Subject: New adjustable steel prop

Hello all,

We make and hire out site equipment, and our customers keep asking for a short telescopic steel prop to hold up formwork, lintels and beams in basements and low rooms. We expect to need 50,000 a year and would like you to design it.

Closed, it should be no longer than 1.7 m. It must reach at least 2.2 m, and hold at any height between the two. Set to 1.8 m or less it has to carry 18 kN, and 10 kN at full reach, with a margin of 1.5 against yield and buckling. The load is centred and the prop stands plumb, but allow for some carelessness.

One man carries it and sets it up, so keep it to 18 kg. He must be able to tighten it against the work, lifting 3 kN with a hand force of no more than 200 N. He must also be able to slacken it under full load with what a carpenter carries. When it is closed quickly, a gloved hand on the upper part needs 100 mm of room. Nothing may drop off or come apart when the prop is carried or thrown on a lorry.

Our crews brace props with couplers they already own: 48.3 mm scaffold couplers on the upper part and 60.3 mm prop couplers on the lower. Top and bottom are nailed to timbers 225 mm wide, with nails up to 5 mm thick.

It lives outdoors among rain, grit and wet concrete, and it gets hit with hammers.

We have our own welding, presswork, machining, tube bending, laser cutting and paint lines. Around us are foundries, forges, thread rollers, galvanisers, platers, heat treaters, wire formers and plastics moulders, so don't feel tied to one way of making it.

Regards,
Product manager, site equipment

# The design

**Two adjustments, one load path**

The couplers settle the outside of both members: a 48.3 mm tube sliding in a 60.3 mm one. What is open is how to hold 18 kN at any height over at least 500 mm of travel, and how to push upwards at the end of it. I rate the prop at 20 kN up to 1.86 m and 12 kN fully open, to leave something over the brief.

A friction clamp would give any height at once. At a friction of 0.15 it must grip with 18/0.15 = 120 kN, on tubes that get wet and greasy, so it is out. A screw over the whole range takes 500/8 = 63 turns at an 8 mm pitch. So I split the job: a cross pin through holes for the rough height, and a screw that covers one hole spacing.

The screw could be a spindle under the head or at the foot. That puts a second sliding joint, with its own play, into a slender column, and the man works overhead or at his boots. A collar nut round the top of the lower member lifts the pin instead. Its top face stays between about 1.21 and 1.35 m above the ground at every setting, which is a good height for arms.

The load then runs from head plate to inner tube, through the upper edges of one pair of holes into the pin, from both ends of the pin onto the nut, and through the thread to the lower member and base plate.

**The tubes and the thread**

The outer tube is 60.3 x 2.9 mm. A thread 2.5 mm deep would leave 0.4 mm of that wall. Making the whole lower tube thick enough, 62 mm outside and 50.8 mm bore, adds 469 mm² of section over 1,120 mm, or 4.1 kg, and breaks the 18 kg limit. So only a 245 mm sleeve is thick, welded on top of a plain tube. An 8 mm spigot centres it and backs the weld.

Two opposed slots in the sleeve guide the pin and keep it, and with it the inner tube, from turning. They are 150 mm long, so a 14.3 mm pin travels 135.7 mm. With holes every 120 mm, neighbouring settings overlap by nearly 16 mm and no height is missed.

The inner tube is 48.3 x 4 mm. For buckling I take this thinner tube over the full 2,488 mm: π² x 210,000 x 137,700 / 2,488² = 46 kN, against 12 kN. The tube can lean 2.5 mm in the sleeve's 253 mm, about 0.6 degrees. Fully open that puts the joint some 6 mm out of line, which adds 12 x 6 / (1 - 12/46) = 97 N·m at 12 kN. Across a pair of holes that is about 30 MPa on top of 28 from the load itself, against a yield of 355. I want at least 300 mm of overlap. The ninth pair of holes leaves 401 mm; a tenth would leave 281 mm, so nine it is.

The thread is a stub trapezoid, 62 mm across, with 0.4 mm of play a side for paint and grit. Its lead angle is about 2.5 degrees, against a friction angle of 8.5 degrees when greased, so the nut holds itself. A 4 mm pitch would double the 15 turns from one hole to the next.

**Nut, handle and hammer**

Lifting takes about 6 N·m per kN in the thread and 5.5 under the pin. I allow 14 in all for rubbing in the slots, so 3 kN needs 42 N·m. With the hand 310 mm from the prop's axis that is 135 N.

Slackening takes about 9 N·m per kN, or 160 N·m at 18 kN. A hard 400 N pull gives only 124 N·m, so the handle won't do it. The nut gets a solid lug to be struck with a hammer. That, the ear for the handle and the ring itself make a casting, and ductile iron takes blows that would crack grey iron. It is sand cast, parted through the axis and both lugs, then faced, bored and threaded in one chucking so that face and thread run true.

The handle is one bent rod of 15.9 mm S355 that hangs from the ear. At 400 N it sees 400 x 280 / 393 = 285 MPa, under its yield of 355.

**The pin, and what keeps things together**

Each end of the pin takes 10 kN from the tube wall, 22 mm from the axis, to the nut's face, 37 mm out. That is 148 N·m, and 517 MPa in a 14.3 mm rod. S355 would need 18.5 mm for the margin, with larger holes in the tube and wider slots in the sleeve. I use C45, hardened and tempered to a yield of about 840 MPa. That is well above the 490 MPa that the standard guarantees for this steel as normally tempered, so the hardness must be specified and checked by batch.

A loose pin gets lost. A chain fixed to the nut winds round the prop as the nut turns. So the pin is bent from one rod: a straight leg, a raised eye to pull, a bar that rests on the nut's rim, and a hook half round the sleeve. The gap between hook and tip is 34 mm, too narrow for either tube to escape.

The inner tube must not pull out either. A ring welded to its foot would have to go in before the lower member is fully welded, and could never come out for repair. A wire hairpin in the foot does the job instead. Its tips stand out through two small holes and catch under the sleeve's spigot, with 375 mm of overlap left.

**Plates and making**

Both end plates are 7.9 mm S355 with four lobes, 160 mm across at the base and 185 mm at the head, each lobe with an 8 mm nail hole. Round discs of those spans would add about 1.3 kg. Under 20 kN spread evenly, the head's longer lobes see about 220 MPa. The base has a 38 mm centre hole, which drains the tubes and lets pliers in to the hairpin. The head needs only 12 mm, to vent the tube and hang it for painting.

At 50,000 a year the plates are pierced and blanked in one stroke, which wants holes no smaller than the thickness and round corners. The tubes are sawn from stock, the inner one drilled in a jig. The sleeve's thread could be rolled, but turning gives spigot, weld bevel and thread in one chucking; the slots are then milled. Pin, handle and hairpin are bent from rod and wire, the tightest inside radius for its size being the handle's, at 0.9 of the rod's diameter. Welded members are powder coated, the small pieces zinc coated. Tube, rod and wire are stock sizes; no finished parts are bought in.

**Order of assembly**

1. Weld base plate, outer tube and sleeve; weld head plate to inner tube; powder coat both.
2. Put the handle through the nut's ear and peen its end over.
3. Grease the thread and the nut's top face, and screw the nut on from the top.
4. Drop the pin's hook over the sleeve. It cannot go on once the inner tube is in.
5. Snap the hairpin into the inner tube's foot, press in its tips and slide the tube down, with the tips square to the slots so that they don't catch there.

**Against the brief**

- Closed length 1.7 m at most: met, 1,524 mm.
- Reach 2.2 m, every height between: met, 2,488 mm, without gaps.
- 18 kN to 1.8 m, margin 1.5: missed until the pin has a stop and a catch; the strength is to be tested. The pin has 840/517 = 1.6 at 20 kN, but the edges of the sleeve's slots may yield locally.
- 10 kN at full reach: missed for want of the same stop and catch; the strength is to be tested. The buckling sum gives 46 kN.
- Some carelessness: not shown. Load off centre and a prop out of plumb must be worked out together with the sleeve's play before release.
- 18 kg: met, 16 kg.
- 3 kN with 200 N: met only while greased, 135 N. Dry, at a friction of 0.4, it takes about 280 N even before any rubbing in the slots, and misses. So the yard must clean and grease the thread and the nut's top face before every hire, and the hire sheet must tell the crew to do the same when the nut runs stiff; the product manager has still to agree to this. Whether the grease lasts in rain and grit is to be tested. If it doesn't, the handle must put the hand more than 280 x 310 / 200 = 434 mm from the axis, in thicker rod.
- Slackening under full load: to be tested, with a hammer on the lug.
- 100 mm for a hand: met, 143 mm above the sleeve, and about 127 mm over the eye of the pulled pin with the nut at its highest setting.
- Nothing comes off: met by shape; rough handling to be tested.
- Couplers: met, 48.3 and 60.3 mm.
- Timbers and nails: met, plates of 160 and 185 mm on 225 mm timbers, with 8 mm holes for 5 mm nails.
- Outdoor use: to be tested. Bare bores and an open thread collect grit.
- Hammer blows: to be tested on the lug and on the open thread, where a burr could jam the nut.

One more weakness is open. There is no washer under the pin, so it will mark the nut's face, and a marked face turns harder. It needs a hard washer, or the face itself hardened.

Another is graver. Nothing sets the pin's depth: pushed almost 18 mm too far, it rests on the start of its bend; left 16 mm short, its tip has no nut face under it and the load may drop. Before release the pin must get a stop and a catch that hold it at full depth while the nut turns beneath it. Their shape has still to be worked out: they must clear the nut's lugs and the handle, and leave the pin free to ride in the slots. The catch must also open to a gloved hand, and stay shut under knocks and caked concrete. The model has neither.

design.py (build123d, millimetres) builds the pieces and their assembly, and ends with product, the parts list, where each made piece names the folder of its shop programs. Its other words: bodies: what moves as one, the first standing still; joins: how the copies of a body hold; joints: a tree, each at 0 in the pose drawn; after: joints that move first; holds_by: the pair that keeps a setting, or hand, or load; flexible: thin and springy; stops: copies that meet at the end of a range; couples: gears, screws, belts and cables; order: each copy with the way it comes from, and how far; show: about six seconds of the product at work; stands: false if it is held, hung or bolted down; mounted: what a wall, door or bench holds; set: formed after fitting; carries: the load of its use; yearly: how many are made in a year; spec: the ratings, loads, sizes and flows of such a product; turn: leaves its place by turning; lead: screwed in along its way; aside: pushed off its place meanwhile.

FILE: design.py
"""Adjustable steel prop with an open thread, a collar nut and a G pin."""
from math import asin, cos, degrees, hypot, radians, sin, tan

from build123d import *


CLOSED_LENGTH = 1524

# End plates
PLATE_T = 5 / 16 * IN
BASE_SPAN = 160
HEAD_SPAN = 185
HEAD_TURN = 12  # against the line of the holes
LOBE_R = 20
LOBE_TAPER = 8
LOBE_BLEND_R = 30
NAIL_HOLE_D = 8
BASE_HOLE_D = 38  # drains the tubes and admits pliers to the stop spring
HEAD_HOLE_D = 12  # vent, and hangs the tube for coating

# Cold-sized welded tubes (EN 10305-3); the inner one takes 48.3 mm scaffold couplers (EN 74)
OUTER_D = 60.3
OUTER_L = 1120
INNER_D = 48.3
INNER_L = CLOSED_LENGTH - 2 * PLATE_T
OUTER_WALL = 2.9
OUTER_BORE = OUTER_D - 2 * OUTER_WALL
INNER_WALL = 4
HOLE_D = 16
HOLE_PITCH = 120
FIRST_HOLE = 165  # below the head plate
HOLE_COUNT = 9
PINNED_HOLE = 3  # holes above the pin

# Pull-out stop: a wire hairpin in the inner tube's foot. Its tips follow the outer tube's bore
# and catch under the sleeve
SPRING_WIRE = 4
SPRING_BOW_R = 11
SPRING_LEG = 90
SPRING_KNEE_R = 8
SPRING_HOLE_D = 4.5
SPRING_HOLE_Z = 120  # above the foot

# Threaded sleeve, of cold-drawn tube
SLEEVE_L = 245
SLEEVE_BORE = 50.8
SEAM_D = 63.5  # collar over the weld
SEAM_H = 6
WELD_BEVEL = 3  # groove under the collar; the bead that fills it is left undrawn
SPIGOT_D = OUTER_BORE - 0.5  # centres the sleeve in the outer tube and backs the weld
SPIGOT_L = 8
SLOT_W = 16
SLOT_L = 150
SLOT_LAND = 10

# Stub trapezoidal thread, right hand; it is greased, and so is the nut's face under the pin
THREAD_D = 62
PITCH = 8
THREAD_TURNS = 29
THREAD_DEPTH = 2.5
THREAD_ANGLE = 30
GROOVE_FLOOR = 3.5
THREAD_PLAY = 0.4  # a side, room for powder and grit
THREAD_CHAMFER = 3  # to below the root, so that no feather edge is left
MOUTH_CHAMFER = 1

# Collar nut
NUT_H = 45
NUT_DROP = 6 * PITCH  # top face below the sleeve's mouth
NUT_BORE = THREAD_D - 2 * THREAD_DEPTH + 2 * THREAD_PLAY
RELIEF_D = NUT_BORE + 2 * THREAD_CHAMFER  # cored from below; the thread runs out in it
RELIEF_H = 5
WAIST_D = 78
RIM_D = 84
RIM_H = 3
STRIKER_H = 26
STRIKER_W = 22
STRIKER_REACH = 56  # from the axis
EAR_H = 32  # solid ear for the handle
EAR_LEFT = 3  # the ear is set aside, so that the handle stands nearly radial
EAR_RIGHT = 29
EAR_HOLE_D = 17
PIVOT_Y = 54
CAST_DRAFT = 2
CAST_FILLET = 2.5
LUG_EDGE_R = 2

# Drop handle: one bent rod, whose short leg turns in the ear and is peened over; it hangs behind the tube
HANDLE_D = 5 / 8 * IN
HANDLE_L = 280  # from the pivot
HANDLE_BEND_R = 22
HANDLE_LEG = EAR_RIGHT + 0.5
HANDLE_HEAD_D = 21
HANDLE_HEAD_H = 3
HANDLE_CHAMFER = 1.5

# G pin: leg, raised eye, a bar that lies on the nut and keeps the eye out of the handle's way, and a hook
# round the sleeve. The gap from hook to tip is narrower than either tube, so the pin stays on the prop
PIN_D = 9 / 16 * IN
PIN_TIP = 48  # beyond the axis
PIN_HEEL = 42  # before the axis
PIN_CHAMFER = 2
EYE_REACH = 96
EYE_TILT = 16
EYE_R = 25
HOOK_R = 40  # also the bar's distance from the leg
HOOK_BEYOND = 33  # hook's centre past the tip
HOOK_ANGLE = 180
HOOK_TAIL = 15  # straight end beside the sleeve, which closes the gap to 34
EYE_END = Vector(-EYE_REACH * cos(radians(EYE_TILT)), -PIN_HEEL, EYE_REACH * sin(radians(EYE_TILT)))
RETURN_L = hypot(EYE_END.X + HOOK_R, EYE_END.Z)
RETURN_TILT = degrees(asin(EYE_END.Z / RETURN_L))
BAR_L = PIN_HEEL + PIN_TIP + HOOK_BEYOND - 2 * EYE_R

# Heights as it stands
SLEEVE_Z = PLATE_T + OUTER_L
MOUTH_Z = SLEEVE_Z + SLEEVE_L
NUT_Z = MOUTH_Z - NUT_DROP - NUT_H
PIVOT_Z = NUT_Z + NUT_H / 2
PIN_Z = NUT_Z + NUT_H + PIN_D / 2
HOLE_HEIGHTS = [INNER_L - FIRST_HOLE - k * HOLE_PITCH for k in range(HOLE_COUNT)]
INNER_Z = PIN_Z - (HOLE_D - PIN_D) / 2 - HOLE_HEIGHTS[PINNED_HOLE]
SPRING_Z = INNER_Z + SPRING_HOLE_Z - (SPRING_HOLE_D - SPRING_WIRE) / 2
SLOT_Z = SLEEVE_L - SLOT_LAND - SLOT_L / 2

# Travel from there
WIND_UP = (NUT_DROP - SLOT_LAND - PIN_D) * 360 / PITCH
WIND_DOWN = WIND_UP - (SLOT_L - PIN_D) * 360 / PITCH
PIN_IN = -17.8  # the heel's bend meets the slot
PIN_OUT = PIN_TIP + HOOK_BEYOND + HOOK_R - PIN_D / 2 - THREAD_D / 2  # the hook meets the sleeve
PIN_CLEAR = PIN_TIP + HOOK_BEYOND  # tip and hook both clear the thread
SLIDE_SHUT = PLATE_T - INNER_Z
SLIDE_OPEN = SLEEVE_Z - SPIGOT_L - SPRING_Z - SPRING_WIRE / 2
HANDLE_IN = -4.7  # it meets the outer tube
HANDLE_UP = 103  # it meets the hook; turned away from that it folds further

# Ratings in newtons
WORKING_LOAD = 20000  # at this length, 12000 fully open; greased, 200 on the handle lifts about 4000
HAND_FORCE = 400  # a full pull on the handle

ON_FLOOR = (Align.CENTER, Align.CENTER, Align.MIN)


def plate_corners(span):
    """Corners (x, y, radius) of the four-lobed outline: a tip, then the valley after it."""
    taper = radians(LOBE_TAPER)
    tip = span / 2 - LOBE_R + LOBE_R / sin(taper)
    valley = tip * sin(taper) / sin(taper + radians(45))
    star = [(tip, LOBE_R), (valley, LOBE_BLEND_R)] * 4
    return [(r * cos(radians(45 * k)), r * sin(radians(45 * k)), blend) for k, (r, blend) in enumerate(star)]


def nail_holes(span):
    return PolarLocations(span / 2 - LOBE_R, 4)


def lobed_plate(span, hole_d):
    with BuildPart() as plate:
        with BuildSketch() as outline:
            Polygon(*[corner[:2] for corner in plate_corners(span)], align=None)
            fillet(outline.vertices().sort_by_distance((0, 0, 0))[-4:], LOBE_R)
            fillet(outline.vertices().sort_by_distance((0, 0, 0))[:4], LOBE_BLEND_R)
            Circle(hole_d / 2, mode=Mode.SUBTRACT)
            with nail_holes(span):
                Circle(NAIL_HOLE_D / 2, mode=Mode.SUBTRACT)
        extrude(amount=PLATE_T)
    return plate.part


def make_base_plate():
    return lobed_plate(BASE_SPAN, BASE_HOLE_D)


def make_head_plate():
    return lobed_plate(HEAD_SPAN, HEAD_HOLE_D)


def make_outer_tube():
    with BuildPart() as tube:
        Cylinder(OUTER_D / 2, OUTER_L, align=ON_FLOOR)
        Hole(OUTER_BORE / 2)
    return tube.part


def make_inner_tube():
    with BuildPart() as tube:
        Cylinder(INNER_D / 2, INNER_L, align=ON_FLOOR)
        Hole(INNER_D / 2 - INNER_WALL)
        with BuildSketch(Plane.XZ):
            with Locations(*[(0, z) for z in HOLE_HEIGHTS]):
                Circle(HOLE_D / 2)
        extrude(amount=INNER_D, both=True, mode=Mode.SUBTRACT)
        with Locations(Plane.YZ * Pos(0, SPRING_HOLE_Z)):
            Hole(SPRING_HOLE_D / 2)
    return tube.part


def make_stop_spring():
    """The tips lie along X, and the bow hangs below them."""
    with BuildPart() as spring:
        with BuildLine(Plane.XZ):
            knee = CenterArc((SPRING_BOW_R + SPRING_KNEE_R, -SPRING_KNEE_R), SPRING_KNEE_R, 90, 90)
            bow = CenterArc((0, -SPRING_KNEE_R - SPRING_LEG), SPRING_BOW_R, 0, -90)
            Line((OUTER_BORE / 2, 0), knee @ 0)
            Line(knee @ 1, bow @ 0)
        with BuildSketch(Plane.YZ.offset(OUTER_BORE / 2)):
            Circle(SPRING_WIRE / 2)
        sweep()
        mirror(about=Plane.YZ)
    return spring.part


def thread_groove(floor_r, way):
    """One turn of the groove, from +X at z = 0; it opens outward (way = 1) or inward (-1)."""
    depth = THREAD_DEPTH + 1
    floor = GROOVE_FLOOR / 2
    mouth = floor + depth * tan(radians(THREAD_ANGLE / 2))
    mouth_r = floor_r + way * depth
    with BuildPart() as groove:
        with BuildLine():
            Helix(PITCH, PITCH, floor_r)
        with BuildSketch(Plane.XZ):
            Polygon((floor_r, -floor), (mouth_r, -mouth), (mouth_r, mouth), (floor_r, floor), align=None)
        sweep(is_frenet=True)
    return groove.part


def make_threaded_sleeve():
    groove = thread_groove(THREAD_D / 2 - THREAD_DEPTH, 1)
    with BuildPart() as sleeve:
        Cylinder(SEAM_D / 2, SEAM_H, align=ON_FLOOR)
        chamfer(sleeve.edges().sort_by(Axis.Z)[0], WELD_BEVEL)
        with Locations((0, 0, SEAM_H)):
            Cylinder(THREAD_D / 2, SLEEVE_L - SEAM_H, align=ON_FLOOR)
        chamfer(sleeve.edges().sort_by(Axis.Z)[-1], THREAD_CHAMFER)
        with Locations((0, 0, -SPIGOT_L)):
            Cylinder(SPIGOT_D / 2, SPIGOT_L, align=ON_FLOOR)
        with Locations((0, 0, SLEEVE_L)):
            CounterSinkHole(SLEEVE_BORE / 2, SLEEVE_BORE / 2 + MOUTH_CHAMFER, counter_sink_angle=90)
        with Locations(*[(0, 0, SLEEVE_L - turn * PITCH) for turn in range(THREAD_TURNS + 1)]):
            add(groove, mode=Mode.SUBTRACT)
        with BuildSketch(Plane.XZ):
            with Locations((0, SLOT_Z)):
                SlotOverall(SLOT_L, SLOT_W, rotation=90)
        extrude(amount=THREAD_D, both=True, mode=Mode.SUBTRACT)
    return sleeve.part


def lug(reach, height, left, right):
    """Runs from the nut's axis to y = reach, drafted both ways from the parting."""
    with BuildPart() as boss:
        for width in (-left, right):
            with BuildSketch(Plane.YZ):
                with Locations((reach / 2, NUT_H / 2)):
                    SlotOverall(abs(reach), height)
            extrude(amount=width, taper=CAST_DRAFT)
        fillet(boss.faces().filter_by(Plane.YZ).edges(), LUG_EDGE_R)
    return boss.part


def nut_body():
    """The nut's outside as cast, parted on the YZ plane: a striking lug, the handle's ear and two rims."""
    cove = (RIM_D - WAIST_D) / 2
    with BuildPart() as body:
        Cylinder(WAIST_D / 2, NUT_H, align=ON_FLOOR)
        add(lug(-STRIKER_REACH, STRIKER_H, STRIKER_W / 2, STRIKER_W / 2))
        add(lug(PIVOT_Y + EAR_H / 2, EAR_H, EAR_LEFT, EAR_RIGHT))
        waist = body.faces().filter_by(GeomType.CYLINDER).sort_by(SortBy.AREA)[-1]
        fillet([edge for root in waist.inner_wires() for edge in root.edges()], CAST_FILLET)
        with BuildSketch(Plane.XZ):
            Rectangle(RIM_D / 2, NUT_H, align=Align.MIN)
            with Locations((RIM_D / 2, NUT_H / 2)):
                SlotOverall(NUT_H - 2 * RIM_H, 2 * cove, rotation=90, mode=Mode.SUBTRACT)
        revolve(axis=Axis.Z)
    return body.part


def make_collar_nut():
    groove = thread_groove(NUT_BORE / 2 + THREAD_DEPTH, -1)
    with BuildPart() as nut:
        add(nut_body())
        with BuildSketch(Plane.XZ):
            Polygon((0, 0), (RELIEF_D / 2, 0), (RELIEF_D / 2, RELIEF_H), (NUT_BORE / 2, RELIEF_H + THREAD_CHAMFER),
                    (NUT_BORE / 2, NUT_H - THREAD_CHAMFER), (RELIEF_D / 2, NUT_H), (0, NUT_H), align=None)
        revolve(axis=Axis.Z, mode=Mode.SUBTRACT)
        with Locations(*[(0, 0, NUT_H - (turn + 0.5) * PITCH) for turn in range(NUT_H // PITCH + 2)]):
            add(groove, mode=Mode.SUBTRACT)
        with Locations(Plane.YZ * Pos(PIVOT_Y, NUT_H / 2)):
            Hole(EAR_HOLE_D / 2)
    return nut.part


def make_g_pin():
    """The leg lies along Y; the eye rises toward -X and comes back down to the bar and hook, level with the leg."""
    with BuildPart() as pin:
        with BuildLine(Plane((0, -PIN_HEEL, 0)).rotated((0, EYE_TILT, 0))):
            Line((0, PIN_HEEL + PIN_TIP), (0, 0))
            heel = CenterArc((-EYE_R, 0), EYE_R, 0, -90)
            front = Line(heel @ 1, (EYE_R - EYE_REACH, -EYE_R))
            CenterArc(front @ 1 + (0, EYE_R), EYE_R, -90, -90)
        with BuildLine(Plane(EYE_END).rotated((0, RETURN_TILT, 0))):
            corner = CenterArc((EYE_R, 0), EYE_R, 180, -90)
            back = Line(corner @ 1, (RETURN_L - EYE_R, EYE_R))
            knee = CenterArc(back @ 1 + (0, EYE_R), EYE_R, -90, 90)
            Line(knee @ 1, knee @ 1 + (0, BAR_L))
        with BuildLine():
            hook = CenterArc((0, PIN_TIP + HOOK_BEYOND), HOOK_R, 180, -HOOK_ANGLE)
            PolarLine(hook @ 1, HOOK_TAIL, direction=hook % 1)
        with BuildSketch(Plane.XZ.offset(-PIN_TIP)):
            Circle(PIN_D / 2)
        sweep()
        chamfer(pin.faces().filter_by(GeomType.PLANE).edges(), PIN_CHAMFER)
    return pin.part


def make_handle(head_d=HANDLE_HEAD_D):
    """Hangs down from its short leg, which lies along X. The head is peened from the rod's end once it is in the ear."""
    with BuildPart() as handle:
        with BuildLine(Plane.XZ):
            FilletPolyline((HANDLE_LEG, 0), (-HANDLE_BEND_R, 0), (-HANDLE_BEND_R, -HANDLE_L), radius=HANDLE_BEND_R)
        with BuildSketch(Plane.YZ.offset(HANDLE_LEG)):
            Circle(HANDLE_D / 2)
        sweep()
        with BuildSketch(Plane.YZ.offset(HANDLE_LEG)):
            Circle(head_d / 2)
        extrude(amount=HANDLE_HEAD_H * (HANDLE_HEAD_D / head_d) ** 2)
        ends = handle.faces().sort_by(Axis.Z)[0], handle.faces().sort_by(Axis.X)[-1]
        chamfer([end.edge() for end in ends], HANDLE_CHAMFER)
    return handle.part


if __name__ == "__main__":
    assembly = Compound(children=[
        Location((0, 0, 0)) * make_base_plate(),  # Base plate-1
        Location((0, 0, PLATE_T)) * make_outer_tube(),  # Outer tube-1
        Location((0, 0, SLEEVE_Z)) * make_threaded_sleeve(),  # Threaded sleeve-1
        Location((0, 0, INNER_Z)) * make_inner_tube(),  # Inner tube-1
        Location((0, 0, INNER_Z + INNER_L), (0, 0, HEAD_TURN)) * make_head_plate(),  # Head plate-1
        Location((0, 0, NUT_Z)) * make_collar_nut(),  # Collar nut-1
        Location((0, 0, PIN_Z)) * make_g_pin(),  # G pin-1
        Location((0, PIVOT_Y, PIVOT_Z)) * make_handle(),  # Handle-1
        Location((0, 0, SPRING_Z)) * make_stop_spring(),  # Stop spring-1
    ])

RED = "#d81a14 paint"
STEEL = "structural steel S355"
product = {
    "name": "Adjustable steel prop",
    "yearly": 50000,
    "pieces": {
        "Base plate": {"folder": "base_plate", "material": STEEL, "finish": RED},
        "Outer tube": {"folder": "outer_tube", "material": STEEL, "finish": RED},
        "Threaded sleeve": {"folder": "threaded_sleeve", "material": STEEL, "finish": RED},
        "Inner tube": {"folder": "inner_tube", "material": STEEL, "finish": RED},
        "Head plate": {"folder": "head_plate", "material": STEEL, "finish": RED},
        "Collar nut": {"folder": "collar_nut", "material": "ductile iron", "finish": "zinc steel"},
        "G pin": {"folder": "g_pin", "material": "steel C45", "finish": "zinc steel"},
        "Handle": {"folder": "handle", "material": STEEL, "finish": "zinc steel", "set": True},
        "Stop spring": {"folder": "stop_spring", "material": "spring steel", "finish": "zinc steel", "flexible": True},
    },
    "bodies": {
        "stand": ["Base plate-1", "Outer tube-1", "Threaded sleeve-1"],
        "nut": ["Collar nut-1"],
        "handle": ["Handle-1"],
        "pin": ["G pin-1"],
        "head": ["Inner tube-1", "Head plate-1", "Stop spring-1"],
    },
    # The weld beads are left undrawn
    "joins": [
        ["Outer tube-1", "Base plate-1", "weld"],  # MIG fillet all round
        ["Threaded sleeve-1", "Outer tube-1", "weld"],  # MIG bevel weld all round, on the spigot
        ["Head plate-1", "Inner tube-1", "weld"],  # MIG fillet all round
        ["Stop spring-1", "Inner tube-1", "snap"],  # its tips spring out through two holes
    ],
    "joints": [
        # The nut is drawn in the middle of the thread's play; once the pin lies in the slot's end it runs on, idle, to the thread's end
        {"name": "wind", "type": "screw", "on": "stand", "moves": "nut", "at": [0, 0, NUT_Z], "axis": [0, 0, 1],
         "pitch": PITCH, "range": [WIND_DOWN, WIND_UP]},
        {"name": "swing", "type": "hinge", "on": "nut", "moves": "handle", "at": [0, PIVOT_Y, PIVOT_Z], "axis": [1, 0, 0],
         "range": [HANDLE_IN, HANDLE_UP], "holds_by": "hand"},
        # The pin lies on the nut and is guided by slots and holes; its eye can be lifted, and once pulled it hangs round the prop by its hook
        {"name": "pin", "type": "turn-slide", "on": "nut", "moves": "pin", "at": [0, 0, PIN_Z], "axis": [0, -1, 0], "about": [0, 0, 1],
         "range": {"slide": [PIN_IN, PIN_OUT], "turn": [-WIND_UP, -WIND_DOWN]}},
        # The inner tube slides in the sleeve and rests on the pin at each hole; with the pin out a hand holds it, and can turn it
        {"name": "head", "type": "turn-slide", "on": "nut", "moves": "head", "at": [0, 0, MOUTH_Z], "axis": [0, 0, 1],
         "range": {"slide": [SLIDE_SHUT, SLIDE_OPEN], "turn": [-WIND_UP, -WIND_DOWN]},
         "after": {"pin.slide": PIN_OUT}, "holds_by": ["G pin-1", "Inner tube-1"]},
    ],
    # The slots key the pin, and the pin keys the inner tube: both rise without turning. No gears
    "couples": [
        {"follows": "pin.turn", "drive": "wind", "ratio": -1, "between": ["G pin-1", "Threaded sleeve-1"]},
        {"follows": "head.turn", "drive": "pin.turn", "ratio": 1, "between": ["Inner tube-1", "G pin-1"]},
    ],
    "stops": [
        {"joint": "wind", "at": WIND_DOWN, "between": ["G pin-1", "Threaded sleeve-1"]},
        {"joint": "wind", "at": WIND_UP, "between": ["G pin-1", "Threaded sleeve-1"]},
        {"joint": "head.slide", "at": SLIDE_SHUT, "between": ["Inner tube-1", "Base plate-1"]},
        {"joint": "head.slide", "at": SLIDE_OPEN, "between": ["Stop spring-1", "Threaded sleeve-1"]},
        {"joint": "pin.slide", "at": PIN_IN, "between": ["G pin-1", "Threaded sleeve-1"]},
        {"joint": "pin.slide", "at": PIN_OUT, "between": ["G pin-1", "Threaded sleeve-1"]},
    ],
    "order": [
        {"put": ["Base plate-1"]},
        {"put": ["Outer tube-1"], "from": [0, 0, 1], "travel": 30},
        {"put": ["Threaded sleeve-1"], "from": [0, 0, 1], "travel": 30},
        {"group": "nut", "steps": [
            {"put": ["Collar nut-1"]},
            {"put": ["Handle-1"], "from": [-1, 0, 0], "travel": 80}]},
        # Both welded members are powder coated before anything is fitted to them; thread and pin face are greased.
        {"put": ["@nut"], "from": [0, 0, 1], "travel": NUT_DROP + NUT_H + PITCH, "lead": PITCH, "at": [0, 0, NUT_Z]},
        # The hook drops over the sleeve's mouth; the inner tube then traps it.
        {"put": ["G pin-1"], "path": [[0, -PIN_CLEAR, 0], [0, 0, 80]]},
        {"group": "head", "steps": [
            {"put": ["Inner tube-1"]},
            {"put": ["Head plate-1"], "from": [0, 0, 1], "travel": 30},
            {"put": ["Stop spring-1"], "from": [0, 0, -1], "travel": SPRING_HOLE_Z + 10}]},
        # The spring's tips are pressed in at the mouth, and snap out below the sleeve.
        {"put": ["@head"], "from": [0, 0, 1], "travel": MOUTH_Z - INNER_Z + 60, "aside": {"G pin-1": [0, -PIN_CLEAR, 0]}},
    ],
    "show": [
        {"move": {"pin.slide": PIN_OUT}, "seconds": 0.7},
        {"move": {"head.slide": 4 * HOLE_PITCH}, "seconds": 1.5},
        {"move": {"pin.slide": 0}, "seconds": 0.7},
        {"move": {"swing": 90}, "seconds": 0.6},
        {"move": {"wind": 720}, "seconds": 2.5},
        {"move": {"swing": 0}, "seconds": 0.5},
    ],
    "carries": [{"on": ["Head plate-1"], "newtons": WORKING_LOAD}],
    "stands": False,  # nailed to a sole board and wedged under its load
    "mounted": ["Base plate-1"],
    "spec": {
        "size": [None, None, round(INNER_Z + INNER_L + PLATE_T)],
        "grams": 16000,
        "loads": [{"on": "Handle-1", "newtons": HAND_FORCE, "way": [1, 0, 0], "at": [-HANDLE_BEND_R, PIVOT_Y, PIVOT_Z - HANDLE_L]}],
    },
}
